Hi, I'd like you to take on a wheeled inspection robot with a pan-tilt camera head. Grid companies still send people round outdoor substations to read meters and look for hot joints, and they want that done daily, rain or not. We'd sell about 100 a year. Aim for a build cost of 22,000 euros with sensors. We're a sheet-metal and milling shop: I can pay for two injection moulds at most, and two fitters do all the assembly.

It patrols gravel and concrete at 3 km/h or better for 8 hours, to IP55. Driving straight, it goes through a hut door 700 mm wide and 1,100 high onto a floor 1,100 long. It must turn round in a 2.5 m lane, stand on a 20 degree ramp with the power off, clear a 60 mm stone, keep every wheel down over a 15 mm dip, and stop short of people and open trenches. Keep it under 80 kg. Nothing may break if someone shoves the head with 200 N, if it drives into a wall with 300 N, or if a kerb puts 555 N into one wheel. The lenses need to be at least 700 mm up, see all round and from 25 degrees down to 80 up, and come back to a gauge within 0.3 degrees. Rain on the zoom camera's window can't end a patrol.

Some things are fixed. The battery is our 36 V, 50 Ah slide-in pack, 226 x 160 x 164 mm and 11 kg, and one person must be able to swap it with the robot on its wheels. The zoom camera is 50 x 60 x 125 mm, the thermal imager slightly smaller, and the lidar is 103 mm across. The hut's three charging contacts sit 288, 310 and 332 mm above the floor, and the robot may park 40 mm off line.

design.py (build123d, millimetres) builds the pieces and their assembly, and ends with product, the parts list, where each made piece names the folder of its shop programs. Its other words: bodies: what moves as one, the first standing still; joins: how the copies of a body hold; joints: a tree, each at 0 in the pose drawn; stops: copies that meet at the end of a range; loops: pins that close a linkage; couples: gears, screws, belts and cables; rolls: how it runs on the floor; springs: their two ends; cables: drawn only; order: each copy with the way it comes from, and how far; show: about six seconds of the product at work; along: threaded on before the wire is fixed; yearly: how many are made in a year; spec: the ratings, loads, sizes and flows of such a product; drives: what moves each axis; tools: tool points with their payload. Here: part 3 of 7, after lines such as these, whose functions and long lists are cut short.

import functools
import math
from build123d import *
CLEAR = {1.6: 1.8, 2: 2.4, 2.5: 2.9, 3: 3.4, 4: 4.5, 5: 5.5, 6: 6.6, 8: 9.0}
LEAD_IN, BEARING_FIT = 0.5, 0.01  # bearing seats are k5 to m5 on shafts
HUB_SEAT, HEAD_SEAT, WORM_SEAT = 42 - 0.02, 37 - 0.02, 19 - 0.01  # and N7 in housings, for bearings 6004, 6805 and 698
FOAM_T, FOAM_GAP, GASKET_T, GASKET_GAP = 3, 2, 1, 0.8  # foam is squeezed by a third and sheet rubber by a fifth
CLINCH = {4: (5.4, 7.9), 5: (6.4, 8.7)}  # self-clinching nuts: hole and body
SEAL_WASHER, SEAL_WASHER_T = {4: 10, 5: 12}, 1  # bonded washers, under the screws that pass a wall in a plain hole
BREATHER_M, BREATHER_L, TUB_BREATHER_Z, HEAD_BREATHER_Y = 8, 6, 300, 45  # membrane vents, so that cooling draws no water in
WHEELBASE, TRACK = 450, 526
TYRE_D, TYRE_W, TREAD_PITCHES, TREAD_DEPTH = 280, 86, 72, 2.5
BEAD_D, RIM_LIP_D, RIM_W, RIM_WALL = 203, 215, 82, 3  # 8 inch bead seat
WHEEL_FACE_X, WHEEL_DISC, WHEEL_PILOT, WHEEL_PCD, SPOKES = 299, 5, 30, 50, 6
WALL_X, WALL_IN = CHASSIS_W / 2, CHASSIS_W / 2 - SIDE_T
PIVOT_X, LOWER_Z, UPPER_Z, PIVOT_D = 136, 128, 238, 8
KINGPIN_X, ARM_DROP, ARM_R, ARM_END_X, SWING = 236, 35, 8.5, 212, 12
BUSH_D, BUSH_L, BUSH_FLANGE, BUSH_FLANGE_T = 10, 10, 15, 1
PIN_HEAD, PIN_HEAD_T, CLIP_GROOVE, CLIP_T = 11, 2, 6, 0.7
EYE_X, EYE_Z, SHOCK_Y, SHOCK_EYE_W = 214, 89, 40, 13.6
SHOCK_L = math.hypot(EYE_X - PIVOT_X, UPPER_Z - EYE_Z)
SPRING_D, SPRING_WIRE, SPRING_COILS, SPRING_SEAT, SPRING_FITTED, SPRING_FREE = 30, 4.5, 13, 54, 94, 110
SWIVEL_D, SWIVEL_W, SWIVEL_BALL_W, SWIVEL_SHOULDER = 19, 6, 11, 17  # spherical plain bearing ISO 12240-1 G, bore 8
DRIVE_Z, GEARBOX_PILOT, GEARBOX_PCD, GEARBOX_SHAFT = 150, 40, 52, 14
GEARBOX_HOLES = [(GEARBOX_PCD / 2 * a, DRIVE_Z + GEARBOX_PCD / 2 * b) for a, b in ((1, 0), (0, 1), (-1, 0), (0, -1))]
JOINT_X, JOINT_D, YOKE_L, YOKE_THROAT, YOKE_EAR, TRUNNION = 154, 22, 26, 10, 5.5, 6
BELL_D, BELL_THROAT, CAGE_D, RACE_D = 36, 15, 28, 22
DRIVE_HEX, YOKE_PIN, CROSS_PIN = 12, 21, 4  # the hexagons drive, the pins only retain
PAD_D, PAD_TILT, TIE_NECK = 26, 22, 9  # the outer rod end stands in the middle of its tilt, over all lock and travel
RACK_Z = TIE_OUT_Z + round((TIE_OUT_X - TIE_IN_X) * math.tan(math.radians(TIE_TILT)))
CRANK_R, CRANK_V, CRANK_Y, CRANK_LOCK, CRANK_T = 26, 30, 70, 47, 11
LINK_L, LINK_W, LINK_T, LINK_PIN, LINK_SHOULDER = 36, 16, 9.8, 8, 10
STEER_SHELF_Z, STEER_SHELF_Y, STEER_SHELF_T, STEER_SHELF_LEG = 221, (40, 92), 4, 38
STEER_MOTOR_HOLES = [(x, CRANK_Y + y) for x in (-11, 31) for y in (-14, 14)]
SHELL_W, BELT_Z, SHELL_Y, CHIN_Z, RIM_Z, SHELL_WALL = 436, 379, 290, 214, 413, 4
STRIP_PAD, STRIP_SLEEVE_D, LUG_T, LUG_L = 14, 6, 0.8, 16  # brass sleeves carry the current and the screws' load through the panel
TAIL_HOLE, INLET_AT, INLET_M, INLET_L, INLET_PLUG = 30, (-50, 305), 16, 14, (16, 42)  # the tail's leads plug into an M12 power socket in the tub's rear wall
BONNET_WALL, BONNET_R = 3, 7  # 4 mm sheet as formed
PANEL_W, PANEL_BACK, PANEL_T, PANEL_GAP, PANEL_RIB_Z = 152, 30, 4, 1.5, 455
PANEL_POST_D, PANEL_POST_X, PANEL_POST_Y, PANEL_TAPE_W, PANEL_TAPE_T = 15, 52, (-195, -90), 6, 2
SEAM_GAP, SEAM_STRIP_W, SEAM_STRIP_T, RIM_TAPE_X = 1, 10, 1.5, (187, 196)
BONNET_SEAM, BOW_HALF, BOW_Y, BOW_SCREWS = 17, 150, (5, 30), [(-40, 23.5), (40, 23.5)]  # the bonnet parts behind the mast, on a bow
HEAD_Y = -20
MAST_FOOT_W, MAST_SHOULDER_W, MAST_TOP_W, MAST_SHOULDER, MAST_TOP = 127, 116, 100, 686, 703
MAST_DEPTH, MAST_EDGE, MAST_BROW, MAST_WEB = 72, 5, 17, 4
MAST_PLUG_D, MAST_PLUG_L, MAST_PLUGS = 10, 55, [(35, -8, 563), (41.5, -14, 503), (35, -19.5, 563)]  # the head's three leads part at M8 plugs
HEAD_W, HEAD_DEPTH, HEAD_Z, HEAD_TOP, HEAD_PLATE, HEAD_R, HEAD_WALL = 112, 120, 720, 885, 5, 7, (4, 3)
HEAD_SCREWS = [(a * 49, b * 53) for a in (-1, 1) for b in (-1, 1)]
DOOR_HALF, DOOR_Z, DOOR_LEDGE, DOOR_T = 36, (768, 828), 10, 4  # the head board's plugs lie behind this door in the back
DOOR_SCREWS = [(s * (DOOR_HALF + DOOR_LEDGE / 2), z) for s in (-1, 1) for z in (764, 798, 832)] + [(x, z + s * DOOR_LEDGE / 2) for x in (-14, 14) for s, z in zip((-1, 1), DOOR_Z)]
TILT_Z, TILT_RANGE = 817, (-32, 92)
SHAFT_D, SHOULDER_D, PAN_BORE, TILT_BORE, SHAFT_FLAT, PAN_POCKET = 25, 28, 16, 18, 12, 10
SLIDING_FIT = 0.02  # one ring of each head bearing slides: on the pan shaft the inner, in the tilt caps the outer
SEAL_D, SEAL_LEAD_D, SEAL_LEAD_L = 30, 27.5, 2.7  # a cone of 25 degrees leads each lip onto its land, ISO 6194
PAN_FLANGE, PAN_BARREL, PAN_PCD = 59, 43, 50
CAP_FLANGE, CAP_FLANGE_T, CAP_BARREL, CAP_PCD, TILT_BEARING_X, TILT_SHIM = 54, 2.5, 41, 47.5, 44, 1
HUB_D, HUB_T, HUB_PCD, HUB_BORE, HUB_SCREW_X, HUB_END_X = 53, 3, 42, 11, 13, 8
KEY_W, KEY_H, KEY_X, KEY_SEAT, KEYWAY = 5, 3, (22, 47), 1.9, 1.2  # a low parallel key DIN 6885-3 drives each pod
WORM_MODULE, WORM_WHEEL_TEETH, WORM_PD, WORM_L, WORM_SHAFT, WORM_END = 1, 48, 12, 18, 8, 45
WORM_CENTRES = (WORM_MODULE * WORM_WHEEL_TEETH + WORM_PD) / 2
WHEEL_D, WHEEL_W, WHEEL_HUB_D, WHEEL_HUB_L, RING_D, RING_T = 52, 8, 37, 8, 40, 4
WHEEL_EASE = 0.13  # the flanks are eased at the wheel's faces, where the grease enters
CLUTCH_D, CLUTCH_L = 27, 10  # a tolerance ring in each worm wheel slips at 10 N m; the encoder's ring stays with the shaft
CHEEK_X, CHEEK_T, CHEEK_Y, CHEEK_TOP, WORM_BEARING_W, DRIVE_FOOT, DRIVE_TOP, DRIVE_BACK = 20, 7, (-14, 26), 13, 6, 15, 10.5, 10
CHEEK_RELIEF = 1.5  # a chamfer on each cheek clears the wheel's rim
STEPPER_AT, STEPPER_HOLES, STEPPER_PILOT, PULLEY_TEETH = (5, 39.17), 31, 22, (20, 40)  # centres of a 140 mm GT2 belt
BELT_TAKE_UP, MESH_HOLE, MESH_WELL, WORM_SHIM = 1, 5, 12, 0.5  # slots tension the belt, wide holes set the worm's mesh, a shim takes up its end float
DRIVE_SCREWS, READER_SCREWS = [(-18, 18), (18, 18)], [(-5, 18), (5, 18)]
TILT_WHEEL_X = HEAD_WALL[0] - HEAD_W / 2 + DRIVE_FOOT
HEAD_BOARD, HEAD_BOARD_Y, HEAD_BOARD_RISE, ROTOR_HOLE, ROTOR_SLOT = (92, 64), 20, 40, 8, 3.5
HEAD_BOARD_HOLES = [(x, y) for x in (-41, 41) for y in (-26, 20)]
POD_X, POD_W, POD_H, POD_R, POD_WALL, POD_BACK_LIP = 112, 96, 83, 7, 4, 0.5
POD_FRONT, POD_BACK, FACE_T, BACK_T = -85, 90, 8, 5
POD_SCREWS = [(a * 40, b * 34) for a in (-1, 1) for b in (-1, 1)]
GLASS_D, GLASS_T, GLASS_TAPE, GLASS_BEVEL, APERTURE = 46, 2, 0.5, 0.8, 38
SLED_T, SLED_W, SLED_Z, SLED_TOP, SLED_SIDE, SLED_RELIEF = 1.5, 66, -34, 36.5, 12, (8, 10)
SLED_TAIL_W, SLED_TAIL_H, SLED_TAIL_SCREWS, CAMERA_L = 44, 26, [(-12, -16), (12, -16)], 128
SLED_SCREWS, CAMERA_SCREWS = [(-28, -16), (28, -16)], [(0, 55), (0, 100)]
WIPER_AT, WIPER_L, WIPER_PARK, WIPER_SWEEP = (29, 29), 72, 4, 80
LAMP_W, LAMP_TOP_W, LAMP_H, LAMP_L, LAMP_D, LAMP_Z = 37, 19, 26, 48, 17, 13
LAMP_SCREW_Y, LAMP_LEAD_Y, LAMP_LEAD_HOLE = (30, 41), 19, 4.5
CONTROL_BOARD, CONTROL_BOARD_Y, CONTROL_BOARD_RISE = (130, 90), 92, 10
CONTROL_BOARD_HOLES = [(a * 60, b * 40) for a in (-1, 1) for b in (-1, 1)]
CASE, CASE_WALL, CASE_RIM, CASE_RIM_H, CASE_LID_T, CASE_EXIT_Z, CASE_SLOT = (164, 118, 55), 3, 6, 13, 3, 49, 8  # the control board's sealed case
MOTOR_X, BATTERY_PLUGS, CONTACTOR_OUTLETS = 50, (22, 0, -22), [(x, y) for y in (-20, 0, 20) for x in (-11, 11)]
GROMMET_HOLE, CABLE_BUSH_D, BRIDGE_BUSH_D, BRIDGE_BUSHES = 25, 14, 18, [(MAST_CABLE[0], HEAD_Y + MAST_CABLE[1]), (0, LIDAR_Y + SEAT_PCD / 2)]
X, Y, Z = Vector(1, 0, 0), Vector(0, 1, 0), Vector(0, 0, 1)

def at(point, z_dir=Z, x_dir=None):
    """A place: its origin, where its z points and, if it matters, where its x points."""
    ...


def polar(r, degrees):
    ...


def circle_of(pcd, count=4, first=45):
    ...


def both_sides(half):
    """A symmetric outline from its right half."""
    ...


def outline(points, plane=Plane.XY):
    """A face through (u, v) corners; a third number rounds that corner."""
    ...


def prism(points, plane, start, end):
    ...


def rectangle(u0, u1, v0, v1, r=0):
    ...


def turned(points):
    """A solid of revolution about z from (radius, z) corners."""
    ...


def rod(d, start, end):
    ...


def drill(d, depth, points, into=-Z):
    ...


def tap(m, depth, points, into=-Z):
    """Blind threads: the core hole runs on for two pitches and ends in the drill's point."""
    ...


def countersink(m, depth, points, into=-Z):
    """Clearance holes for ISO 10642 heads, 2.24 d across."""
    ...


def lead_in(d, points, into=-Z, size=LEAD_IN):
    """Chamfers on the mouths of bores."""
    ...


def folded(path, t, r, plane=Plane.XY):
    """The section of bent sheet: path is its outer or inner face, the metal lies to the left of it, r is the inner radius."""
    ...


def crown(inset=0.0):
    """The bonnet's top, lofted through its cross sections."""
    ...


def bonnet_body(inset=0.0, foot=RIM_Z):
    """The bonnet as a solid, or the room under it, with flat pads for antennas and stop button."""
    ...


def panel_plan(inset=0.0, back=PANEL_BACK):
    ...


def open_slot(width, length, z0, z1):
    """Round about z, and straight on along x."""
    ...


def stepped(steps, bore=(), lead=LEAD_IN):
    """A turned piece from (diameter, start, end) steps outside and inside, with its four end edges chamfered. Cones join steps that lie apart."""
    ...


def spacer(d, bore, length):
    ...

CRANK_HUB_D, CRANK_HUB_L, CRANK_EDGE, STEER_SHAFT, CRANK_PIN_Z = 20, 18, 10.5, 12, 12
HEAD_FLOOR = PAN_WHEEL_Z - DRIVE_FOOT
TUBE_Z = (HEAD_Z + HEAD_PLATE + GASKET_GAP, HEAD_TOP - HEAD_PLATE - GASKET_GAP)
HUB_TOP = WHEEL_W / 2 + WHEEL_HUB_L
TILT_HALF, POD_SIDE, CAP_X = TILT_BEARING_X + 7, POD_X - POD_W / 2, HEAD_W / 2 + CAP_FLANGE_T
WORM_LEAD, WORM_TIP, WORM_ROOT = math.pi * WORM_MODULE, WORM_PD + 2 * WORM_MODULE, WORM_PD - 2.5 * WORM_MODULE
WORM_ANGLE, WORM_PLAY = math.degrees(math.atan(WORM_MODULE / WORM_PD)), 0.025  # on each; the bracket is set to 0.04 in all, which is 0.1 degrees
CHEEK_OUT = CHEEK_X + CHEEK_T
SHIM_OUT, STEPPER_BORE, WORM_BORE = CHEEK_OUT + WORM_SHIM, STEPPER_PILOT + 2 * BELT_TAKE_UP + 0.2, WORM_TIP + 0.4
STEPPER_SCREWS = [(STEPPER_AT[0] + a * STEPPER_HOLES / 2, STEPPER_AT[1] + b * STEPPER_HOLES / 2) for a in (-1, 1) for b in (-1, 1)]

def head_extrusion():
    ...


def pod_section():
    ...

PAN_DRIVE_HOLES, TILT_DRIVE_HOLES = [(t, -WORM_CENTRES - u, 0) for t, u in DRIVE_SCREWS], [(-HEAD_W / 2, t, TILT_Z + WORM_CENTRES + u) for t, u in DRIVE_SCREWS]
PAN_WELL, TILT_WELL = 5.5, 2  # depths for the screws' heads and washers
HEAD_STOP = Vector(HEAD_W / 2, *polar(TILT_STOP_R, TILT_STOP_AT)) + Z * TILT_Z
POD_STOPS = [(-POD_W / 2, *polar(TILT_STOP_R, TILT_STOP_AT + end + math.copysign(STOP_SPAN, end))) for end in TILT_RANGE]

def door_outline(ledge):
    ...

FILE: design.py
def make_head_tube():
    low, top = TUBE_Z
    with BuildPart() as tube:
        extrude(Pos(0, 0, low) * head_extrusion(), amount=top - low)
        drill(4, 13, [(x, y, low) for x, y in HEAD_SCREWS], Z)
        drill(4, 13, [(x, y, top) for x, y in HEAD_SCREWS])
        drill(CAP_BARREL, HEAD_W, [(-HEAD_W / 2, 0, TILT_Z)], X)
        drill(3, HEAD_W, [(-HEAD_W / 2, y, TILT_Z + z) for y, z in circle_of(CAP_PCD)], X)
        drill(MESH_WELL, TILT_WELL, TILT_DRIVE_HOLES, X)
        drill(MESH_HOLE, HEAD_WALL[0], TILT_DRIVE_HOLES, X)
        drill(6, HEAD_WALL[0], [HEAD_STOP], -X)
        add(prism(door_outline(0), Plane.XZ, -HEAD_DEPTH / 2, HEAD_WALL[1] - HEAD_DEPTH / 2), mode=Mode.SUBTRACT)
        drill(3, HEAD_WALL[1], [(x, HEAD_DEPTH / 2, z) for x, z in DOOR_SCREWS], -Y)
    return tube.part


def door_plate(thick):
    """Its inner face lies on z = 0; y is the height above the floor."""
    with BuildPart() as plate:
        add(prism(door_outline(DOOR_LEDGE), Plane.XY, 0, thick))
        drill(CLEAR[3], thick, [(u, v, 0) for u, v in DOOR_SCREWS], Z)
    return plate.part


def make_head_door():
    return door_plate(DOOR_T)


def make_door_gasket():
    with BuildPart() as ring:
        add(door_plate(GASKET_T))
        add(prism(door_outline(0), Plane.XY, 0, GASKET_T), mode=Mode.SUBTRACT)
    return ring.part


def head_plate(spigot):
    """Its outer face lies on z = 0; the spigot locates it in the tube."""
    x, y, corner = HEAD_W / 2 - HEAD_WALL[0] - 0.3, HEAD_DEPTH / 2 - HEAD_WALL[1] - 0.3, 14
    with BuildPart() as plate:
        with BuildSketch():
            RectangleRounded(HEAD_W + 1, HEAD_DEPTH + 1, HEAD_R + 0.5)
        extrude(amount=HEAD_PLATE)
        chamfer(plate.edges().group_by(Axis.Z)[0], 1)
        add(prism(both_sides([(x - corner, -y), (x, corner - y), (x, y - corner), (x - corner, y)]), Plane.XY, HEAD_PLATE, HEAD_PLATE + spigot))
        countersink(4, HEAD_PLATE, [(x, y, 0) for x, y in HEAD_SCREWS], Z)
    return plate.part


def make_head_lid():
    return head_plate(2.5)


def make_head_base():
    high = HEAD_FLOOR - HEAD_Z
    with BuildPart() as base:
        add(head_plate(high - HEAD_PLATE))
        drill(PAN_BARREL, high, [(0, 0, high)])
        drill(3, high, [(x, y, high) for x, y in circle_of(PAN_PCD)])
        tap(3, 7, [(x, HEAD_BOARD_Y + y, high) for x, y in HEAD_BOARD_HOLES])
        drill(MESH_WELL, PAN_WELL, PAN_DRIVE_HOLES, Z)
        drill(MESH_HOLE, high, PAN_DRIVE_HOLES, Z)
        drill(BREATHER_M, high, [(0, HEAD_BREATHER_Y, 0)], Z)
    return base.part


CAP_SHOULDER = (TILT_HALF + TILT_SHIM, CAP_X - 5)


def make_tilt_bearing_cap():
    """z is the distance from the pan axis. It slips over its bearing, which is already on the shaft; a shoulder parts bearing and seal."""
    with BuildPart() as cap:
        add(stepped([(CAP_BARREL - 0.03, TILT_BEARING_X, HEAD_W / 2), (CAP_FLANGE, HEAD_W / 2, CAP_X)], [(37 + SLIDING_FIT, TILT_BEARING_X, CAP_SHOULDER[0]), (33, *CAP_SHOULDER), (HEAD_SEAT, CAP_SHOULDER[1], CAP_X)]))
        drill(CLEAR[3], CAP_FLANGE_T, [(x, y, CAP_X) for x, y in circle_of(CAP_PCD)])
    return cap.part


TILT_COLLAR = TILT_WHEEL_X + HUB_TOP + RING_T
TILT_WAIST, TILT_FLAT = (TILT_COLLAR + 2, 26), (-HUB_SCREW_X - 5, HUB_SCREW_X + 5)
KEY_FLOOR, KEYWAY_W, KEYWAY_TOP = TILT_BORE / 2 - KEY_SEAT, KEY_W + SLIDING_FIT, TILT_BORE / 2 + KEYWAY


def key_outline():
    """On the floor of a pod hub's keyseat."""
    with BuildSketch(Plane.XZ.offset(KEY_FLOOR)) as key:
        with Locations((0, sum(KEY_X) / 2)):
            SlotOverall(KEY_X[1] - KEY_X[0], KEY_W, rotation=90)
    return key.sketch.face()


def make_hub_key():
    return Solid.extrude(key_outline(), -Y * KEY_H)


def make_tilt_shaft():
    """Along z, the flat toward +y and the keyway opposite. Encoder ring, wheel and bearings stop against its two collars; the waist clears the stepper."""
    seat, (near, far) = SHAFT_D + BEARING_FIT, TILT_WAIST
    with BuildPart() as shaft:
        add(stepped([(seat, -TILT_HALF, TILT_COLLAR), (SHOULDER_D, TILT_COLLAR, near), (SHAFT_D, near, far), (SHOULDER_D, far, TILT_BEARING_X), (seat, TILT_BEARING_X, TILT_HALF)], [(TILT_BORE, -TILT_HALF, TILT_HALF)]))
        add(prism(rectangle(-SHAFT_D, SHAFT_D, SHAFT_FLAT, SHAFT_D), Plane.XY, *TILT_FLAT), mode=Mode.SUBTRACT)
        add(prism(rectangle(-KEYWAY_W / 2, KEYWAY_W / 2, -KEYWAY_TOP, 0), Plane.XY, -TILT_HALF, TILT_HALF), mode=Mode.SUBTRACT)
        countersink(4, SHAFT_FLAT, [(0, SHAFT_FLAT, s * HUB_SCREW_X) for s in (-1, 1)], -Y)
        drill(CABLE_BUSH_D, SHAFT_D, [(0, 0, 0)], X)
    return shaft.part

def make_tilt_spacer():
    return spacer(28.6, SHAFT_D + 0.2, TILT_BEARING_X + TILT_WHEEL_X - WHEEL_W / 2)


def make_pod_hub():
    """z is the distance from the pan axis. The key takes the torque, with 40 MPa when the clutch slips; the screw draws the stem against the bore and retains it."""
    flange, top = POD_SIDE - HUB_T, POD_SIDE + 3
    with BuildPart() as hub:
        add(stepped([(TILT_BORE - 0.03, HUB_END_X, TILT_HALF), (SEAL_LEAD_D, TILT_HALF), (SEAL_D, TILT_HALF + SEAL_LEAD_L, flange), (HUB_D, flange, POD_SIDE), (TILT_BORE - 0.03, POD_SIDE, top)],
                    [(HUB_BORE, HUB_END_X, top)]))
        add(make_hub_key(), mode=Mode.SUBTRACT)
        countersink(3, HUB_T, [(x, y, flange) for x, y in circle_of(HUB_PCD)], Z)
        drill(4, TILT_BORE, [(0, 0, HUB_SCREW_X)], Y)
    return hub.part


def worm_blank(shaft=WORM_SHAFT):
    neck, seat, groove = WORM_ROOT - 0.4, CHEEK_OUT - WORM_BEARING_W, CHEEK_OUT + CLIP_T + 0.05
    return stepped([(shaft, -SHIM_OUT - 3, -groove - WORM_SHIM), (CLIP_GROOVE, -groove - WORM_SHIM, -SHIM_OUT), (shaft, -SHIM_OUT, -seat), (neck, -seat, -WORM_L / 2), (WORM_TIP, -WORM_L / 2, WORM_L / 2),
                    (neck, WORM_L / 2, seat), (shaft, seat, CHEEK_OUT), (CLIP_GROOVE, CHEEK_OUT, groove), (shaft, groove, WORM_END)])


def worm_gap(d):
    """Half the width of the worm's groove at a diameter."""
    return WORM_LEAD / 4 + WORM_PLAY / 2 + (d - WORM_PD) / 2 * math.tan(math.radians(20))


def make_worm():
    """Single start, right-handed; at z = 0 the groove faces +x."""
    over = WORM_TIP + 0.3
    groove = outline([(d / 2, s * worm_gap(d)) for d, s in ((WORM_ROOT, -1), (over, -1), (over, 1), (WORM_ROOT, 1))], Plane.XZ)
    one_turn = Solid.sweep(groove, Wire([Edge.make_helix(WORM_LEAD, WORM_LEAD, WORM_PD / 2)]), is_frenet=True)
    with BuildPart() as worm:
        add(worm_blank())
        for k in range(-4, 4):
            add(Pos(0, 0, k * WORM_LEAD) * one_turn, mode=Mode.SUBTRACT)
    return worm.part


WORM_WHEEL_R, THROAT_R, HOB_R = WORM_MODULE * WORM_WHEEL_TEETH / 2, WORM_PD / 2 - WORM_MODULE, WORM_PD / 2 + 1.25 * WORM_MODULE
WHEEL_BORE = [(SHAFT_D + 0.04, -WHEEL_W / 2, HUB_TOP - CLUTCH_L), (CLUTCH_D, HUB_TOP - CLUTCH_L, HUB_TOP)]


def wheel_flank(r, z, side):
    """A point of the wheel's flank: the furthest that the worm's thread reaches to one side of a gap, at this radius and height, as the two roll together."""
    def reach(angle):
        toward, along = polar(r, angle)
        out = WORM_CENTRES - toward
        play = WORM_PLAY + WHEEL_EASE * (2 * z / WHEEL_W) ** 6
        thread = side * (WORM_LEAD / 2 - worm_gap(2 * math.hypot(out, z)) + play) + WORM_LEAD * math.atan2(z, out) / math.tau
        return side * (angle - math.degrees((along - thread) / WORM_WHEEL_R))
    return Vector(*polar(r, side * max(reach(k / 10) for k in range(-250, 251))), z)


def wheel_gap(z):
    """The outline of a tooth gap on x, at one height."""
    root, over = WORM_CENTRES - math.sqrt(HOB_R ** 2 - z ** 2), WHEEL_D / 2 + 0.2
    right, left = ([wheel_flank(root + (over - root) * k / 4, z, side) for k in range(5)] for side in (-1, 1))
    return Wire([Edge.make_spline(right, parameters=range(5)), Edge.make_line(right[-1], left[-1]), Edge.make_spline(left[::-1], parameters=range(5)), Edge.make_line(left[0], right[0])])


def wheel_blank():
    with BuildPart() as blank:
        add(stepped([(WHEEL_D, -WHEEL_W / 2, WHEEL_W / 2), (WHEEL_HUB_D, WHEEL_W / 2, HUB_TOP)], WHEEL_BORE))
        chamfer(blank.edges().filter_by(GeomType.CIRCLE).group_by(SortBy.RADIUS)[-1].sort_by(Axis.Z)[-1], LEAD_IN)
        Torus(WORM_CENTRES, THROAT_R, mode=Mode.SUBTRACT)
    return blank.part


def make_worm_wheel():
    """Throated: two teeth wrap the worm and touch it along lines of 6 mm, with 220 MPa at the rated torque and 340 when the clutch slips."""
    gap = Solid.make_loft([wheel_gap((WHEEL_W / 2 + 0.2) * k / 3) for k in range(-3, 4)])
    with BuildPart() as wheel:
        add(wheel_blank())
        with PolarLocations(0, WORM_WHEEL_TEETH, 180 / WORM_WHEEL_TEETH):
            add(gap, mode=Mode.SUBTRACT)
    return wheel.part


def make_worm_bracket():
    """The worm lies on x, the wheel toward -y, the stepper above."""
    front, back = CHEEK_Y
    top = STEPPER_AT[1] + 21
    with BuildPart() as bracket:
        add(prism(rectangle(-CHEEK_OUT, CHEEK_OUT, front, back), Plane.XY, -DRIVE_FOOT, DRIVE_TOP))
        add(prism([(front, DRIVE_TOP), (back, DRIVE_TOP), (back, top - 2), (back - 2, top), (front + 2, top), (front, top - 2)], Plane.YZ, CHEEK_X, CHEEK_OUT))
        add(prism(rectangle(-CHEEK_OUT, -CHEEK_X, front, back), Plane.XY, DRIVE_TOP, CHEEK_TOP))
        add(prism(rectangle(-CHEEK_X, CHEEK_X, front, DRIVE_BACK), Plane.XY, -DRIVE_FOOT, DRIVE_TOP), mode=Mode.SUBTRACT)
        for s in (-1, 1):
            drill(WORM_SEAT, WORM_BEARING_W, [(s * CHEEK_OUT, 0, 0)], -X * s)
            lead_in(WORM_SEAT, [(s * CHEEK_OUT, 0, 0)], -X * s)
            add(prism([(s * CHEEK_X, front), (s * (CHEEK_X + CHEEK_RELIEF), front), (s * CHEEK_X, front + CHEEK_RELIEF)], Plane.XY, -DRIVE_FOOT, top), mode=Mode.SUBTRACT)
        drill(WORM_BORE, 2 * CHEEK_OUT, [(CHEEK_OUT, 0, 0)], -X)
        drill(STEPPER_BORE, CHEEK_T, [(CHEEK_OUT, *STEPPER_AT)], -X)  # NEMA 17
        with BuildSketch(Plane.YZ.offset(CHEEK_X)):
            with Locations(*STEPPER_SCREWS):
                SlotCenterToCenter(2 * BELT_TAKE_UP, CLEAR[3], rotation=90)
        extrude(amount=CHEEK_T, mode=Mode.SUBTRACT)
        tap(4, 11, [(x, y, -DRIVE_FOOT) for x, y in DRIVE_SCREWS], Z)
        tap(3, 7, [(x, y, DRIVE_TOP) for x, y in READER_SCREWS])
    return bracket.part


def make_head_board():
    w, d = HEAD_BOARD[0] / 2, HEAD_BOARD[1] / 2
    with BuildPart() as board:
        add(prism(both_sides([(w, -d), (w, d - 7), (w - 7, d)]), Plane.XY, 0, 1.6))
        drill(3.2, 1.6, [(x, y, 1.6) for x, y in HEAD_BOARD_HOLES])
        drill(ROTOR_HOLE, 1.6, [(0, -HEAD_BOARD_Y, 1.6)])
        add(prism(rectangle(-ROTOR_SLOT / 2, ROTOR_SLOT / 2, -d, -HEAD_BOARD_Y), Plane.XY, 0, 1.6), mode=Mode.SUBTRACT)  # the slip ring's lead slides in with its plug on
    return board.part


def make_control_board():
    with BuildPart() as board:
        Box(*CONTROL_BOARD, 1.6, align=(Align.CENTER, Align.CENTER, Align.MIN))
        drill(3.2, 1.6, [(x, y, 1.6) for x, y in CONTROL_BOARD_HOLES])
    return board.part


# ---------------------------------------------------------------- Camera pods, about the point where tilt axis and lens axis cross

POD_ROOM_Y = (POD_FRONT + FACE_T, POD_BACK - BACK_T)
POD_TUBE_Y = (POD_ROOM_Y[0] + GASKET_GAP, POD_ROOM_Y[1] - GASKET_GAP)
SLED_L = POD_ROOM_Y[1] - POD_ROOM_Y[0]
SLED_PATH = [(0, SLED_TOP), (0, SLED_Z), (SLED_L, SLED_Z), (SLED_L, SLED_Z + SLED_TAIL_H)]
SLED_SECTION = [(-SLED_W / 2, SLED_Z + SLED_SIDE), (-SLED_W / 2, SLED_Z), (SLED_W / 2, SLED_Z), (SLED_W / 2, SLED_Z + SLED_SIDE)]
BACK_SCREWS = POD_SCREWS + [(x, -z) for x, z in SLED_TAIL_SCREWS]
WIPER_SCREWS = [(WIPER_AT[0], WIPER_AT[1] + s * 4.5) for s in (-1, 1)]
WIPER_PIN, WIPER_PIN_R, WIPER_PIN_DEPTH = 2, 4.3, 3.4  # this pin ends the arm's travel both ways, and zeroes its encoder at power-up
WIPER_PIN_AT = tuple(Vector(WIPER_AT) + Vector(polar(WIPER_PIN_R, 90 - WIPER_PARK + WIPER_SWEEP / 2)))[:2]


def pod_tube(hub_side):
    front, back = POD_TUBE_Y
    with BuildPart() as tube:
        extrude(Plane.XZ.offset(-back) * pod_section(), amount=back - front)
        drill(4, 11, [(x, front, z) for x, z in POD_SCREWS], Y)
        drill(4, 11, [(x, back, z) for x, z in POD_SCREWS], -Y)
        drill(TILT_BORE, POD_WALL, [(hub_side * POD_W / 2, 0, 0)], -X * hub_side)
        drill(3, POD_WALL, [(hub_side * POD_W / 2, y, z) for y, z in circle_of(HUB_PCD)], -X * hub_side)
    return tube.part


def make_thermal_pod_tube():
    return pod_tube(1)


def make_zoom_pod_tube():
    with BuildPart() as tube:
        add(pod_tube(-1))
        drill(6, POD_WALL, POD_STOPS, X)
        drill(3, POD_WALL, [(0, POD_FRONT + y, POD_H / 2) for y in LAMP_SCREW_Y])
        drill(LAMP_LEAD_HOLE, POD_WALL, [(0, POD_FRONT + LAMP_LEAD_Y, POD_H / 2)])
    return tube.part


def pod_plate(thick, lip=0.0):
    """Its inner face lies on z = 0."""
    with BuildPart() as plate:
        with BuildSketch():
            RectangleRounded(POD_W + 2 * lip, POD_H + 2 * lip, POD_R + lip)
        extrude(amount=thick)
        chamfer(plate.edges().group_by(Axis.Z)[-1], 0.6)
    return plate.part


def make_pod_back():
    with BuildPart() as back:
        add(pod_plate(BACK_T, POD_BACK_LIP))
        countersink(4, BACK_T, [(x, y, BACK_T) for x, y in BACK_SCREWS])
    return back.part


def make_thermal_face():
    with BuildPart() as face:
        add(pod_plate(FACE_T))
        with Locations(*[(x, y, FACE_T) for x, y in POD_SCREWS]):
            CounterBoreHole(CLEAR[4] / 2, 4, 4)
        with Locations((0, 0, FACE_T)):
            CounterBoreHole(APERTURE / 2, GLASS_D / 2 + 1, GLASS_T + GLASS_TAPE)
        lead_in(GLASS_D + 2, [(0, 0, FACE_T)], size=GLASS_BEVEL)
        tap(3, 4.5, [(x, y, 0) for x, y in SLED_SCREWS], Z)
    return face.part


def make_zoom_face():
    with BuildPart() as face:
        add(make_thermal_face())
        drill(3.2, FACE_T, [(*WIPER_AT, 0)], Z)
        drill(4.6, 1.3, [(*WIPER_AT, 0)], Z)  # O-ring 3 x 1
        drill(3.6, 1.9, [(x, y, 0) for x, y in WIPER_SCREWS], Z)
        drill(WIPER_PIN, WIPER_PIN_DEPTH, [(*WIPER_PIN_AT, FACE_T)])
    return face.part


def make_window_tape():
    return spacer(GLASS_D + 1, APERTURE + 1, GLASS_TAPE)


def make_camera_sled():
    """A tray with turned-up sides, screwed to the face on y = 0 and to the pod's back."""
    half, (relief, side) = SLED_W / 2, SLED_RELIEF
    with BuildPart() as sled:
        extrude(folded(SLED_PATH, SLED_T, SLED_T, Plane.YZ), amount=half, both=True)
        for s in (-1, 1):
            add(prism([(s * x, y) for x, y in ((half, relief), (half - 4, relief), (half - 4, SLED_L - side), (SLED_TAIL_W / 2, SLED_L - 4), (SLED_TAIL_W / 2, SLED_L), (half, SLED_L))], Plane.XY, SLED_Z, 0), mode=Mode.SUBTRACT)
        extrude(folded(SLED_SECTION, SLED_T, SLED_T, Plane.XZ.offset(-side)), amount=SLED_L - 2 * side, dir=Y)
        drill(CLINCH[4][0], SLED_T, [(x, SLED_L, z) for x, z in SLED_TAIL_SCREWS], -Y)
        drill(44, SLED_T, [(0, 0, 0)], Y)
        drill(CLEAR[3], SLED_T, [(x, 0, z) for x, z in SLED_SCREWS], Y)
        drill(4.2, SLED_T, [(WIPER_AT[0], 0, WIPER_AT[1])], Y)
        drill(CLEAR[1.6], SLED_T, [(x, 0, z) for x, z in WIPER_SCREWS], Y)
        drill(CLEAR[3], SLED_T, [(x, y, SLED_Z) for x, y in CAMERA_SCREWS], Z)
    return sled.part


def make_lamp_housing():
    """Its front lies on y = 0, its foot on z = 0."""
    with BuildPart() as housing:
        add(prism([(-LAMP_W / 2, 0), (LAMP_W / 2, 0), (LAMP_TOP_W / 2, LAMP_H, 4), (-LAMP_TOP_W / 2, LAMP_H, 4)], Plane.XZ, -LAMP_L, 0))
        drill(LAMP_D, 14, [(0, 0, LAMP_Z)], Y)
        drill(6, LAMP_LEAD_Y + 4, [(0, 0, LAMP_Z)], Y)
        drill(LAMP_LEAD_HOLE, LAMP_Z, [(0, LAMP_LEAD_Y, 0)], Z)
        countersink(3, LAMP_H, [(0, y, LAMP_H) for y in LAMP_SCREW_Y])
    return housing.part


# The blade's carrier floats and rocks on two pins in the arm, and one spring at its middle presses it on the glass with 1 N
WIPER_HUB, WIPER_HUB_Z, WIPER_W, WIPER_Z, WIPER_SCREW_Z = (8, 10), 0.8, 5.6, (2.7, 10), 5
WIPER_SHAFT, WIPER_FLAT, WIPER_SHAFT_L, WIPER_WAY_Z, WIPER_POCKET_R = 3, 1, 19, 3, 1.6
BLADE_X, BLADE_T, BLADE_LIP, BLADE_SLOT = (19, 63), 1, 2, 1.5
CARRIER_W, CARRIER_TOP, CARRIER_PLAY, CARRIER_FLOAT, CARRIER_PIN, CARRIER_PINS = 3, 6.8, 0.25, 0.6, 1.5, [(25, 5.1), (57, 5.1)]
BLADE_SPRING_D, BLADE_SPRING_WIRE, BLADE_SPRING_COILS, BLADE_SPRING_FITTED, BLADE_SPRING_FREE = 3, 0.25, 6, 4, 7.5
BLADE_SPRING_AT = Vector(sum(BLADE_X) / 2, 0, 4.7)
CARRIER_ROOF = CARRIER_TOP + CARRIER_FLOAT + CARRIER_PLAY


def wiper_bore():
    """It fits the motor's D shaft."""
    with BuildSketch() as bore:
        Circle((WIPER_SHAFT + SLIDING_FIT) / 2)
        with Locations((0, WIPER_FLAT + SLIDING_FIT / 2)):
            Rectangle(WIPER_SHAFT, WIPER_SHAFT, align=(Align.CENTER, Align.MIN), mode=Mode.SUBTRACT)
    return bore.sketch


def make_wiper_arm():
    """Along x; z = 0 is the pod's face. With the motor stalled on the pin, the flat of its bore bears 55 MPa."""
    (long, wide), (low, top), room = WIPER_HUB, WIPER_Z, CARRIER_W / 2 + CARRIER_PLAY
    reach = WIPER_SWEEP / 2 + math.degrees(math.asin(WIPER_PIN / 2 / WIPER_PIN_R))
    with BuildPart() as arm:
        add(prism(rectangle(-long / 2, long / 2, -wide / 2, wide / 2, 1), Plane.XY, WIPER_HUB_Z, top))
        side = [(0, wide / 2 - 1), (long / 2, wide / 2 - 1), (long / 2, WIPER_W / 2, 1.1), (WIPER_L, WIPER_W / 2, 2)]
        add(prism(side + [(x, -y, *r) for x, y, *r in side[::-1]], Plane.XY, low, top))
        extrude(wiper_bore(), amount=top, mode=Mode.SUBTRACT)
        with BuildSketch() as pin_way:
            add(outline([(0, 0), polar(wide, -90 - reach), polar(wide, reach - 90)]))
            Circle(WIPER_PIN_R - WIPER_PIN / 2 - CARRIER_PLAY, mode=Mode.SUBTRACT)
            fillet(pin_way.vertices().sort_by_distance((0, 0, 0))[:2], WIPER_PIN / 2 + 0.1)
        extrude(amount=WIPER_WAY_Z, mode=Mode.SUBTRACT)
        add(prism(rectangle(BLADE_X[0] - WIPER_POCKET_R, BLADE_X[1] + WIPER_POCKET_R, -room, room, WIPER_POCKET_R), Plane.XY, low, CARRIER_ROOF), mode=Mode.SUBTRACT)
        drill(BLADE_SPRING_D + 0.4, BLADE_SPRING_FITTED, [BLADE_SPRING_AT], Z)
        with BuildSketch(Plane.XZ):
            with Locations(*CARRIER_PINS):
                SlotOverall(CARRIER_PIN + 2 * CARRIER_FLOAT, CARRIER_PIN + 0.3, rotation=90)
        extrude(amount=WIPER_W, both=True, mode=Mode.SUBTRACT)
        drill(3, wide / 2, [(0, 0, WIPER_SCREW_Z)], Y)  # set screw
    return arm.part


def make_blade_carrier():
    """In the arm's coordinates."""
    x, half = BLADE_SPRING_AT.X, BLADE_SPRING_D / 2 + 0.2
    with BuildPart() as carrier:
        add(prism(rectangle(*BLADE_X, -CARRIER_W / 2, CARRIER_W / 2), Plane.XY, BLADE_LIP, CARRIER_TOP))
        add(prism(rectangle(*BLADE_X, -BLADE_T / 2, BLADE_T / 2), Plane.XY, BLADE_LIP, BLADE_LIP + BLADE_SLOT), mode=Mode.SUBTRACT)
        add(prism(rectangle(x - half, x + half, -CARRIER_W, CARRIER_W), Plane.XY, BLADE_SPRING_AT.Z, CARRIER_TOP), mode=Mode.SUBTRACT)
        drill(CARRIER_PIN + 0.1, CARRIER_W, [(u, -CARRIER_W / 2, z) for u, z in CARRIER_PINS], Y)
    return carrier.part


def make_blade_spring():
    return spacer(BLADE_SPRING_D, BLADE_SPRING_D - 2 * BLADE_SPRING_WIRE, BLADE_SPRING_FITTED)


def make_wiper_blade():
    with BuildPart() as blade:
        Box(BLADE_X[1] - BLADE_X[0], BLADE_LIP + BLADE_SLOT, BLADE_T, align=(Align.MIN, Align.MIN, Align.CENTER))
    return blade.part


# ---------------------------------------------------------------- Bought parts, to their catalogue sizes


def hexagon(across_flats, z0, z1):
    return prism([polar(across_flats / math.sqrt(3), 60 * k) for k in range(6)], Plane.XY, z0, z1)


@functools.cache
def screw(kind, m, length):
    """Socket screws: "cap" ISO 4762, "button" ISO 7380, "flat" ISO 10642, "set" ISO 4026."""
    r, tip = m / 2, min(0.12 * m, 0.6)
    if kind == "cap":
        head, top = {1.6: 3, 2: 3.8, 3: 5.5, 4: 7, 5: 8.5, 6: 10, 6.35: 9.5, 8: 13}[m] / 2, m
        profile = [(r, 0), (head, 0), (head, 0.9 * m), (head - 0.1 * m, m)]
    elif kind == "button":
        head, top = {3: 5.7, 4: 7.6, 5: 9.5, 6: 10.5}[m] / 2, 0.55 * m
        profile = [(r, 0), (head, 0), (head, 0.15 * top), (0.8 * head, 0.62 * top), (0.45 * head, top)]
    else:
        top, profile = 0, [(r, -0.62 * m), (1.12 * m, 0)] if kind == "flat" else [(r, 0)]
    with BuildPart() as part:
        add(turned([(0, -length), (r - tip, -length), (r, tip - length), *profile, (0, top)]))
        add(hexagon({"cap": 0.8, "set": 0.5}.get(kind, 0.62) * m, top - 0.45 * m, top), mode=Mode.SUBTRACT)
    return part.part


def nut(m, across_flats, high):
    with BuildPart() as part:
        add(hexagon(across_flats, 0, high))
        Hole(m / 2)
    return part.part


def clinch(m):
    hole, body = CLINCH[m]
    return stepped([(hole, -0.9, 0), (body, 0, 2)], [(m, -0.9, 2)], lead=0)


def insert(m, length):
    return stepped([(m + 1, -length, 0)], [(m, -length, 0)], lead=0)


def standoff(length):
    """Hexagon standoff M3, with a stud below z = 0."""
    with BuildPart() as part:
        add([hexagon(5.5, 0, length), rod(3, (0, 0, 0), (0, 0, -6))])
        drill(3, 7, [(0, 0, length)])
    return part.part


def dowel(d, length):
    return stepped([(d, 0, length)], lead=d / 10)


def diamond_pin(shank, length, d, head, land):
    """Shank p6, grinding relief, and a larger g6 head that seats on z = 0 and is cut away at 60 degrees to two lands, so that it locates along y only."""
    slope = math.tan(math.radians(30))
    long = math.sqrt(d * d - land * land) / 2 + land / 2 / slope
    with BuildPart() as pin:
        add(stepped([(shank + 0.01, -length, -0.5), (shank - 0.5, -0.5, 0), (d - 0.01, 0, head)], lead=d / 10))
        with BuildSketch():
            Circle(d)
            Polygon((0, -long), (long * slope, 0), (0, long), (-long * slope, 0), align=None, mode=Mode.SUBTRACT)
        extrude(amount=head, mode=Mode.SUBTRACT)
    return pin.part


def spring_pin(d, length):
    """ISO 8752, as fitted: it runs down from z = 0, and its slot faces -y."""
    wall, taper = d / 5, min(0.75, d / 5)
    with BuildPart() as pin:
        with Locations((0, 0, -length / 2)):
            Cylinder(d / 2, length)
            chamfer(pin.edges().filter_by(GeomType.CIRCLE), taper, wall / 2)
            Cylinder(d / 2 - wall, length, mode=Mode.SUBTRACT)
        with Locations((0, -d / 2, -length / 2)):
            Box(0.12 * d, d, length, mode=Mode.SUBTRACT)
    return pin.part


TURNBUCKLE_L, TURNBUCKLE_HEX = 45, 8


def make_turnbuckle():
    """Right-handed toward +z."""
    return stepped([(6, -TURNBUCKLE_L / 2, TURNBUCKLE_L / 2)]).fuse(hexagon(10, -TURNBUCKLE_HEX / 2, TURNBUCKLE_HEX / 2))


def clip(groove, outside, thick, mouth):
    """An E-clip, open toward +x."""
    with BuildPart() as part:
        add(spacer(outside, groove, thick))
        add(prism(rectangle(0, outside, -mouth / 2, mouth / 2), Plane.XY, 0, thick), mode=Mode.SUBTRACT)
    return part.part


def circlip(groove, lug, back):
    """DIN 471, 1.2 thick, sprung into its groove; the gap lies toward -y."""
    inner, gap, wide = groove / 2, 3.6, 4
    across = (gap + wide) / 2
    with BuildPart() as ring:
        with BuildSketch():
            with Locations((0, 0.2 * back)):
                Circle(inner + 0.8 * back)
            with Locations((-across, -0.6 * inner), (across, -0.6 * inner)):
                Rectangle(wide, inner + lug, align=(Align.CENTER, Align.MAX))
            Circle(inner + lug, mode=Mode.INTERSECT)
            Circle(inner, mode=Mode.SUBTRACT)
            Rectangle(gap, inner + 2 * lug, align=(Align.CENTER, Align.MAX), mode=Mode.SUBTRACT)
            with Locations(*[(s * across, -math.sqrt((inner + lug - 2) ** 2 - across**2)) for s in (-1, 1)]):
                Circle(1, mode=Mode.SUBTRACT)
        extrude(amount=1.2)
    return ring.part


def inner_ring(bore, over, wide):
    return spacer(over, bore, wide)


def outer_ring(under, outside, wide):
    land = (under + 2 * outside) / 3 + 0.5
    return stepped([(outside, 0, wide)], [(land, 0, 0.3), (under + 0.1, 0.3, wide - 0.3), (land, wide - 0.3, wide)], lead=0)


def lip_seal(shaft, outside, wide):
    r, big = shaft / 2, outside / 2
    return turned([(r + 0.8, wide), (big, wide), (big, 0), (big - 1.2, 0), (big - 1.2, wide - 1.4), (r + 2, wide - 1.4), (r + 2, 1), (r + 0.8, 1), (r, 1.8), (r, 2.2), (r + 0.8, 3)])


def o_ring(bore, cord):
    return Solid.make_torus((bore + cord) / 2, cord / 2)


def make_bush():
    return stepped([(BUSH_FLANGE, -BUSH_FLANGE_T, 0), (BUSH_D, 0, BUSH_L - BUSH_FLANGE_T)], [(PIVOT_D + 0.03, -BUSH_FLANGE_T, BUSH_L - BUSH_FLANGE_T)], lead=0)


def grommet(hole, panel, bore, leads=()):
    """It sits in a panel that lies on z = 0; with leads, a membrane closes it and grips each of them."""
    with BuildPart() as ring:
        add(stepped([(hole + 2, -1.8, 0), (hole, 0, panel), (hole + 4, panel, panel + 1.8)], [(bore, -1.8, panel + 1.8)]))
        if leads:
            add(rod(bore, Z * (panel / 2 - 0.5), Z * (panel / 2 + 0.5)))
        for x, y, d in leads:
            drill(d + 0.05, panel, [(x, y, 0)], Z)
    return ring.part


def slot_grommet(lead):
    """It is slit to take its lead, and drops into an open slot in a wall that lies on z = 0; its flat back looks toward +x."""
    back = CASE[2] - CASE_EXIT_Z
    with BuildPart() as block:
        add([open_slot(CASE_SLOT + 3, back, -1.5, 0), open_slot(CASE_SLOT, back, 0, CASE_RIM), open_slot(CASE_SLOT + 3, back, CASE_RIM, CASE_RIM + 1.5)])
        Hole(lead / 2 + 0.025)
    return block.part


def rubber_bush(hole, bore, length):
    """A push fit, drawn as large as it is before it is fitted."""
    return stepped([(hole + 2, -1, 0), (hole + 0.4, 0, length)], [(bore, -1, length)], lead=0.3)


def sealing_washer(m):
    return spacer(SEAL_WASHER[m], m + 0.1, SEAL_WASHER_T)


def make_breather():
    """Its head bears on z = 0."""
    with BuildPart() as breather:
        add([rod(BREATHER_M, Z * 0, -Z * BREATHER_L), hexagon(11, 0, 3), rod(10, Z * 3, Z * 5)])
        drill(4, BREATHER_L + 3, [(0, 0, -BREATHER_L)], Z)
    return breather.part


def make_panel_tape():
    """As it lies under the deck panel's rim, up to the seam."""
    with BuildPart() as tape:
        add(panel_plan(1))
        add(panel_plan(1 + PANEL_TAPE_W, PANEL_BACK + 10), mode=Mode.SUBTRACT)
        split(bisect_by=Plane.XZ.offset(SEAM_STRIP_W / 2 - BONNET_SEAM), keep=Keep.TOP)
        add(crown(-PANEL_GAP), mode=Mode.INTERSECT)
        add(Pos(0, 0, PANEL_GAP - PANEL_TAPE_T) * crown(), mode=Mode.SUBTRACT)
    return tape.part


def make_seam_strip():
    """An H section that grips the edges of both bonnets; its front lips are cut away at the mast."""
    def arch(inset, width):
        across = Plane.XZ.offset(-BONNET_SEAM)
        face = (bonnet_body(inset) & outline(rectangle(-SHELL_W / 2, SHELL_W / 2, RIM_Z + FOAM_T - FOAM_GAP, 490), across)).face()
        return Pos(0, -width / 2) * Solid.extrude(face, Y * width)
    with BuildPart() as strip:
        add(arch(-SEAM_STRIP_T, SEAM_STRIP_W))
        add(arch(BONNET_WALL + SEAM_STRIP_T, SEAM_STRIP_W), mode=Mode.SUBTRACT)
        groove = arch(0, SEAM_STRIP_W).cut(arch(BONNET_WALL, SEAM_STRIP_W))
        add([Pos(0, s * (SEAM_STRIP_W + SEAM_GAP) / 2) * groove for s in (-1, 1)], mode=Mode.SUBTRACT)
        add(prism(rectangle(-MAST_FOOT_W / 2 - 4, MAST_FOOT_W / 2 + 4, 0, HEAD_Y + MAST_DEPTH / 2), Plane.XY, 430, 490), mode=Mode.SUBTRACT)
    return strip.part


def make_mast_plug():
    """Plug and socket, mated, along z."""
    return stepped([(6, 0, 3), (MAST_PLUG_D, 9, MAST_PLUG_L - 9), (6, MAST_PLUG_L - 3, MAST_PLUG_L)])


def make_charge_inlet():
    """Its flange bears on z = 0."""
    return stepped([(INLET_M, -INLET_L, 0), (20, 0, 4), (12, 4, 14)])


def make_charge_plug():
    d, long = INLET_PLUG
    with BuildPart() as plug:
        add(stepped([(d, 5, long - 8), (10, long - 2, long)]))
        drill(12, 10, [(0, 0, 5)], Z)
    return plug.part


GLAND_LEADS, GLAND_L = circle_of(6, 3, 30), 8


def make_shaft_gland():
    with BuildPart() as gland:
        add(stepped([(PAN_BORE + 2, -1, 0), (PAN_BORE + 0.9, 0, GLAND_L)], lead=0.3))
        drill(4.05, GLAND_L + 1, [(x, y, GLAND_L) for x, y in GLAND_LEADS])
    return gland.part


def make_shoulder_screw():
    """ISO 7379: the shoulder stands on z = 0."""
    with BuildPart() as part:
        add(stepped([(6, -11, 0), (LINK_PIN - 0.04, 0, LINK_SHOULDER), (13, LINK_SHOULDER, LINK_SHOULDER + 5.5)]))
        add(hexagon(4, LINK_SHOULDER + 2.2, LINK_SHOULDER + 5.5), mode=Mode.SUBTRACT)
    return part.part


def make_ring_terminal():
    """The barrel lies toward +x."""
    with BuildPart() as lug:
        add([spacer(9, 3.2, LUG_T), prism(rectangle(3, LUG_L - 7, -2, 2), Plane.XY, 0, LUG_T), rod(4.4, (LUG_L - 8, 0, 2.4), (LUG_L, 0, 2.4))])
    return lug.part


def ball(d, bore, wide):
    """A rod end's ball, its bore along y."""
    with BuildPart() as part:
        Sphere(d / 2, rotation=(90, 0, 0))
        Box(d + 1, wide, d + 1, mode=Mode.INTERSECT)
        drill(bore, wide, [(0, -wide / 2, 0)], Y)
    return part.part


def make_necked_ball():
    """Its necks let the eye tilt 19 degrees, and need no spacers."""
    with BuildPart() as part:
        add(ball(12.7, 6, 9.8))
        add([at((0, 0, 0), Y * s) * turned([(3, 4.5), (4, 4.5), (4, 6), (5, TIE_NECK - 0.5), (5, TIE_NECK), (3, TIE_NECK)]) for s in (-1, 1)])
    return part.part


def rod_end(ball_d, head, wide, shank):
    """A rod end's eye, with its shank toward -z."""
    with BuildPart() as part:
        Cylinder(head / 2, wide, rotation=(90, 0, 0))
        chamfer(part.edges().filter_by(GeomType.CIRCLE), 0.15 * wide)
        add(shank)
        Sphere(ball_d / 2 + 0.03, rotation=(90, 0, 0), mode=Mode.SUBTRACT)
    return part.part


def make_swivel():
    """The outer ring of a spherical plain bearing, its bore along y."""
    with BuildPart() as ring:
        Cylinder(SWIVEL_D / 2, SWIVEL_W, rotation=(90, 0, 0))
        chamfer(ring.edges().filter_by(GeomType.CIRCLE), 0.3)
        Sphere(8.03, rotation=(90, 0, 0), mode=Mode.SUBTRACT)
    return ring.part


def make_male_rod_end():
    return rod_end(15.88, 24, 9, turned([(0, -10), (4.3, -10), (4.3, -13), (4, -17), (4, -41), (3.2, -42), (0, -42)]))


def make_female_rod_end():
    return rod_end(12.7, 18, 6.75, turned([(0, -7), (3.2, -7), (5, -14), (5, -25), (0, -25)]).fuse(hexagon(11, -30, -25)).cut(rod(6, (0, 0, -30), (0, 0, -18))))


def make_tyre():
    r, w, bead, lip = TYRE_D / 2, TYRE_W / 2, BEAD_D / 2, RIM_LIP_D / 2
    zigzag = [(-w, 0), (-30, 5), (-20, 0), (-10, -5), (0, 0), (10, -5), (20, 0), (30, 5), (w, 0)]  # across and round the tread
    with BuildPart() as tyre:
        with BuildSketch(Plane.XZ):
            add(outline([(bead, 3 - RIM_W / 2), (lip, 3 - RIM_W / 2), (lip, -RIM_W / 2), (lip + 10, -w), (r - 3, 0.5 - w, 9), (r, -18), (r, 18), (r - 3, w - 0.5, 9), (lip + 10, w), (lip, RIM_W / 2), (lip, RIM_W / 2 - 3), (bead, RIM_W / 2 - 3)]))
        revolve(axis=Axis.Z)
        add([Pos(0, 0, z - 0.8) * spacer(TYRE_D + 2, TYRE_D - 2 * TREAD_DEPTH - 2, 1.6) for z in (-20, 0, 20)], mode=Mode.SUBTRACT)
        sipe = prism([(v - 1.2, u) for u, v in zigzag] + [(v + 1.2, u) for u, v in zigzag[::-1]], Plane.YZ, r - TREAD_DEPTH, r + 1)
        edge = [prism([(v - 1.2, s * u) for u, v in zigzag[-3:]] + [(v + 1.2, s * u) for u, v in zigzag[:-4:-1]], Plane.YZ, r - 2 * TREAD_DEPTH, r + 1) for s in (-1, 1)]
        add([Rot(0, 0, 360 * k / TREAD_PITCHES) * cut for cut in [sipe.fuse(*edge).solid()] for k in range(TREAD_PITCHES)], mode=Mode.SUBTRACT)
    return tyre.part

def make_rim():
    w, face = RIM_W / 2, WHEEL_FACE_X - TRACK / 2
    with BuildPart() as rim:
        add(stepped([(RIM_LIP_D, -w, 3 - w), (BEAD_D, 3 - w, w - 3), (RIM_LIP_D, w - 3, w)], [(BEAD_D - 2 * RIM_WALL, -w, face), (WHEEL_PILOT, face, w)], lead=0.8))
        window = prism([(*polar(40, -12), 4), (*polar(94, -23), 7), (*polar(94, 23), 7), (*polar(40, 12), 4)], Plane.XY, face, w)
        add([Rot(0, 0, 360 * k / SPOKES) * window for k in range(SPOKES)], mode=Mode.SUBTRACT)
        drill(CLEAR[6], WHEEL_DISC, [(x, y, face) for x, y in circle_of(WHEEL_PCD)], Z)
    return rim.part


def drive_hexagon(across_flats, x0, x1):
    return at((0, 0, 0), X, Z) * hexagon(across_flats, x0, x1)


def fork(length):
    """A universal joint's fork: its body toward +x, its pin along y."""
    ear = YOKE_EAR
    with BuildPart() as part:
        add(rod(JOINT_D, (-ear, 0, 0), (length, 0, 0)))
        add(prism([(-ear, -ear, ear - 0.1), (YOKE_THROAT, -ear), (YOKE_THROAT, -12), (length + 1, -12), (length + 1, 12), (YOKE_THROAT, 12), (YOKE_THROAT, ear), (-ear, ear, ear - 0.1)], Plane.XZ, -12, 12), mode=Mode.INTERSECT)
        Box(2 * YOKE_THROAT, 12, 30, mode=Mode.SUBTRACT)
        drill(TRUNNION + 0.06, 24, [(0, -12, 0)], Y)
    return part.part


def make_hub_yoke():
    with BuildPart() as yoke:
        add(fork(YOKE_L))
        add(drive_hexagon(DRIVE_HEX, YOKE_THROAT, YOKE_L), mode=Mode.SUBTRACT)
        drill(CROSS_PIN, JOINT_D, [(YOKE_PIN, -JOINT_D / 2, 0)], Y)
    return yoke.part


def make_bar_yoke():
    return fork(YOKE_THROAT + 5).fuse(drive_hexagon(DRIVE_HEX, YOKE_THROAT + 5, 56))


def make_cross():
    return Solid.make_box(9, 11.8, 11.8, Plane((-4.5, -5.9, -5.9))).fuse(rod(TRUNNION, Y * -10.5, Y * 10.5)).fuse(rod(TRUNNION, Z * -10.5, Z * 10.5))


def ball_zone(d, wide):
    """The middle of a ball, across x."""
    with BuildPart() as part:
        Sphere(d / 2, rotation=(0, 90, 0))
        Box(wide, d + 1, d + 1, mode=Mode.INTERSECT)
    return part.part


def make_joint_bell():
    """The outer race of the constant-velocity joint on the kingpin, its hub toward +x."""
    with BuildPart() as bell:
        add(at((0, 0, 0), X) * stepped([(BELL_D, -5, 10), (JOINT_D, 17, YOKE_L)]))
        Sphere(CAGE_D / 2 + 0.03, rotation=(0, 90, 0), mode=Mode.SUBTRACT)
        add(drive_hexagon(DRIVE_HEX, BELL_THROAT, YOKE_L), mode=Mode.SUBTRACT)
        drill(8, YOKE_L, [(0, 0, 0)], X)
        drill(CROSS_PIN, JOINT_D, [(YOKE_PIN, -JOINT_D / 2, 0)], Y)
    return bell.part


def make_joint_cage():
    return ball_zone(CAGE_D, 7).cut(ball_zone(RACE_D + 0.06, 9))


def make_sleeve():
    """The inner race on its neck, and the tube in which the bar slides."""
    with BuildPart() as sleeve:
        add([ball_zone(RACE_D, 12), at((0, 0, 0), X) * stepped([(12, 5, 15), (20, 19, 58)])])
        add(drive_hexagon(DRIVE_HEX + 0.1, 20, 58), mode=Mode.SUBTRACT)
    return sleeve.part


def shock_length(swing):
    """Eye to eye, with the lower arm raised by so many degrees."""
    reach, slope = math.hypot(EYE_X - PIVOT_X, EYE_Z - LOWER_Z), math.degrees(math.atan2(EYE_Z - LOWER_Z, EYE_X - PIVOT_X))
    x, z = polar(reach, slope + swing)
    return math.hypot(x, UPPER_Z - LOWER_Z - z)


BUMP, DROOP = SHOCK_L - shock_length(SWING), shock_length(-SWING) - SHOCK_L
SPRING_TOP, DAMPER_END = SHOCK_L - SPRING_SEAT - SPRING_FITTED, 96


def make_damper_body():
    """The top eye lies on y, the tube along z."""
    with BuildPart() as body:
        Cylinder(7.5, SHOCK_EYE_W, rotation=(90, 0, 0))
        add(stepped([(10, 5, 12), (22, 12, SPRING_TOP - 5), (SPRING_D, SPRING_TOP - 5, SPRING_TOP), (19.5, SPRING_TOP, DAMPER_END)]))
        drill(PIVOT_D + 0.03, SHOCK_EYE_W, [(0, -SHOCK_EYE_W / 2, 0)], Y)
        drill(15, DAMPER_END - 32, [(0, 0, 26)], Z)
        drill(8.06, 6, [(0, 0, DAMPER_END)])
    return body.part


def make_damper_rod():
    """With its piston, and the steel collar that ends the stroke."""
    piston, seat = DAMPER_END - 6 - DROOP, SHOCK_L - SPRING_SEAT
    return stepped([(14.94, piston - 25, piston), (8, piston, DAMPER_END + BUMP), (19, DAMPER_END + BUMP, seat), (6, seat, SHOCK_L - 19)])


def make_gearmotor():
    """Right-angle servo gearmotor, flange 60; it stands where it is fitted."""
    with BuildPart() as case:
        add([rod(60, (WALL_IN - 34, 0, DRIVE_Z), (WALL_IN, 0, DRIVE_Z)), rod(GEARBOX_PILOT, (WALL_IN, 0, DRIVE_Z), (WALL_IN + 3, 0, DRIVE_Z))])
        for side, z0, z1, r in ((58, -29, 34, 3), (54, 34, 44, 12), (58, 44, 148, 8), (52, 148, 166, 14)):  # bevel stage, adapter, motor with brake, encoder
            add(prism(rectangle(MOTOR_X - side / 2, MOTOR_X + side / 2, -side / 2, side / 2, r), Plane.XY, DRIVE_Z + z0, DRIVE_Z + z1))
        add([rod(8.5, (MOTOR_X + x, 0, DRIVE_Z + 166), (MOTOR_X + x, 0, DRIVE_Z + 172)) for x in (-4.5, 4.5)])
        drill(GEARBOX_SHAFT + 0.06, 28, [(WALL_IN + 3, 0, DRIVE_Z)], -X)
        drill(5, 10, [(WALL_IN, y, z) for y, z in GEARBOX_HOLES], -X)
    return case.part


def make_gearmotor_shaft():
    with BuildPart() as shaft:
        add(at((0, 0, DRIVE_Z), X) * stepped([(GEARBOX_SHAFT, WALL_IN - 25, JOINT_X - YOKE_L)], lead=0))
        add(Pos(0, 0, DRIVE_Z) * drive_hexagon(DRIVE_HEX - 0.05, JOINT_X - YOKE_L, JOINT_X - YOKE_THROAT - 0.5))
        drill(CROSS_PIN, GEARBOX_SHAFT, [(JOINT_X - YOKE_PIN, -GEARBOX_SHAFT / 2, DRIVE_Z)], Y)
    return shaft.part


STEER_MOTOR_Z = STEER_SHELF_Z + STEER_SHELF_T


def make_steering_motor():
    """Worm gearmotor, its shaft down from z = 0."""
    with BuildPart() as case:
        add([prism(rectangle(-19, 39, -20, 20, 4), Plane.XY, 0, 36), rod(18, (0, 0, 0), (0, 0, -3)), rod(34, (39, 0, 19), (100, 0, 19)), rod(28, (0, 0, 36), (0, 0, 48))])
        drill(STEER_SHAFT + 0.06, 28, [(0, 0, -3)], Z)
        drill(4, 9, [(x, y - CRANK_Y, 0) for x, y in STEER_MOTOR_HOLES], Z)
    return case.part


def make_steering_shaft():
    with BuildPart() as shaft:
        add(stepped([(STEER_SHAFT, RACK_Z - CRANK_T - STEER_MOTOR_Z, 25)]))
        drill(CROSS_PIN, STEER_SHAFT, [(0, -STEER_SHAFT / 2, RACK_Z + CRANK_PIN_Z - STEER_MOTOR_Z)], Y)
    return shaft.part


def flatted_shaft(d, start, end, flat, flat_from):
    """Along z, with a flat toward +y."""
    return rod(d, Z * start, Z * end).cut(prism(rectangle(-d, d, flat, d), Plane.XY, flat_from, end))
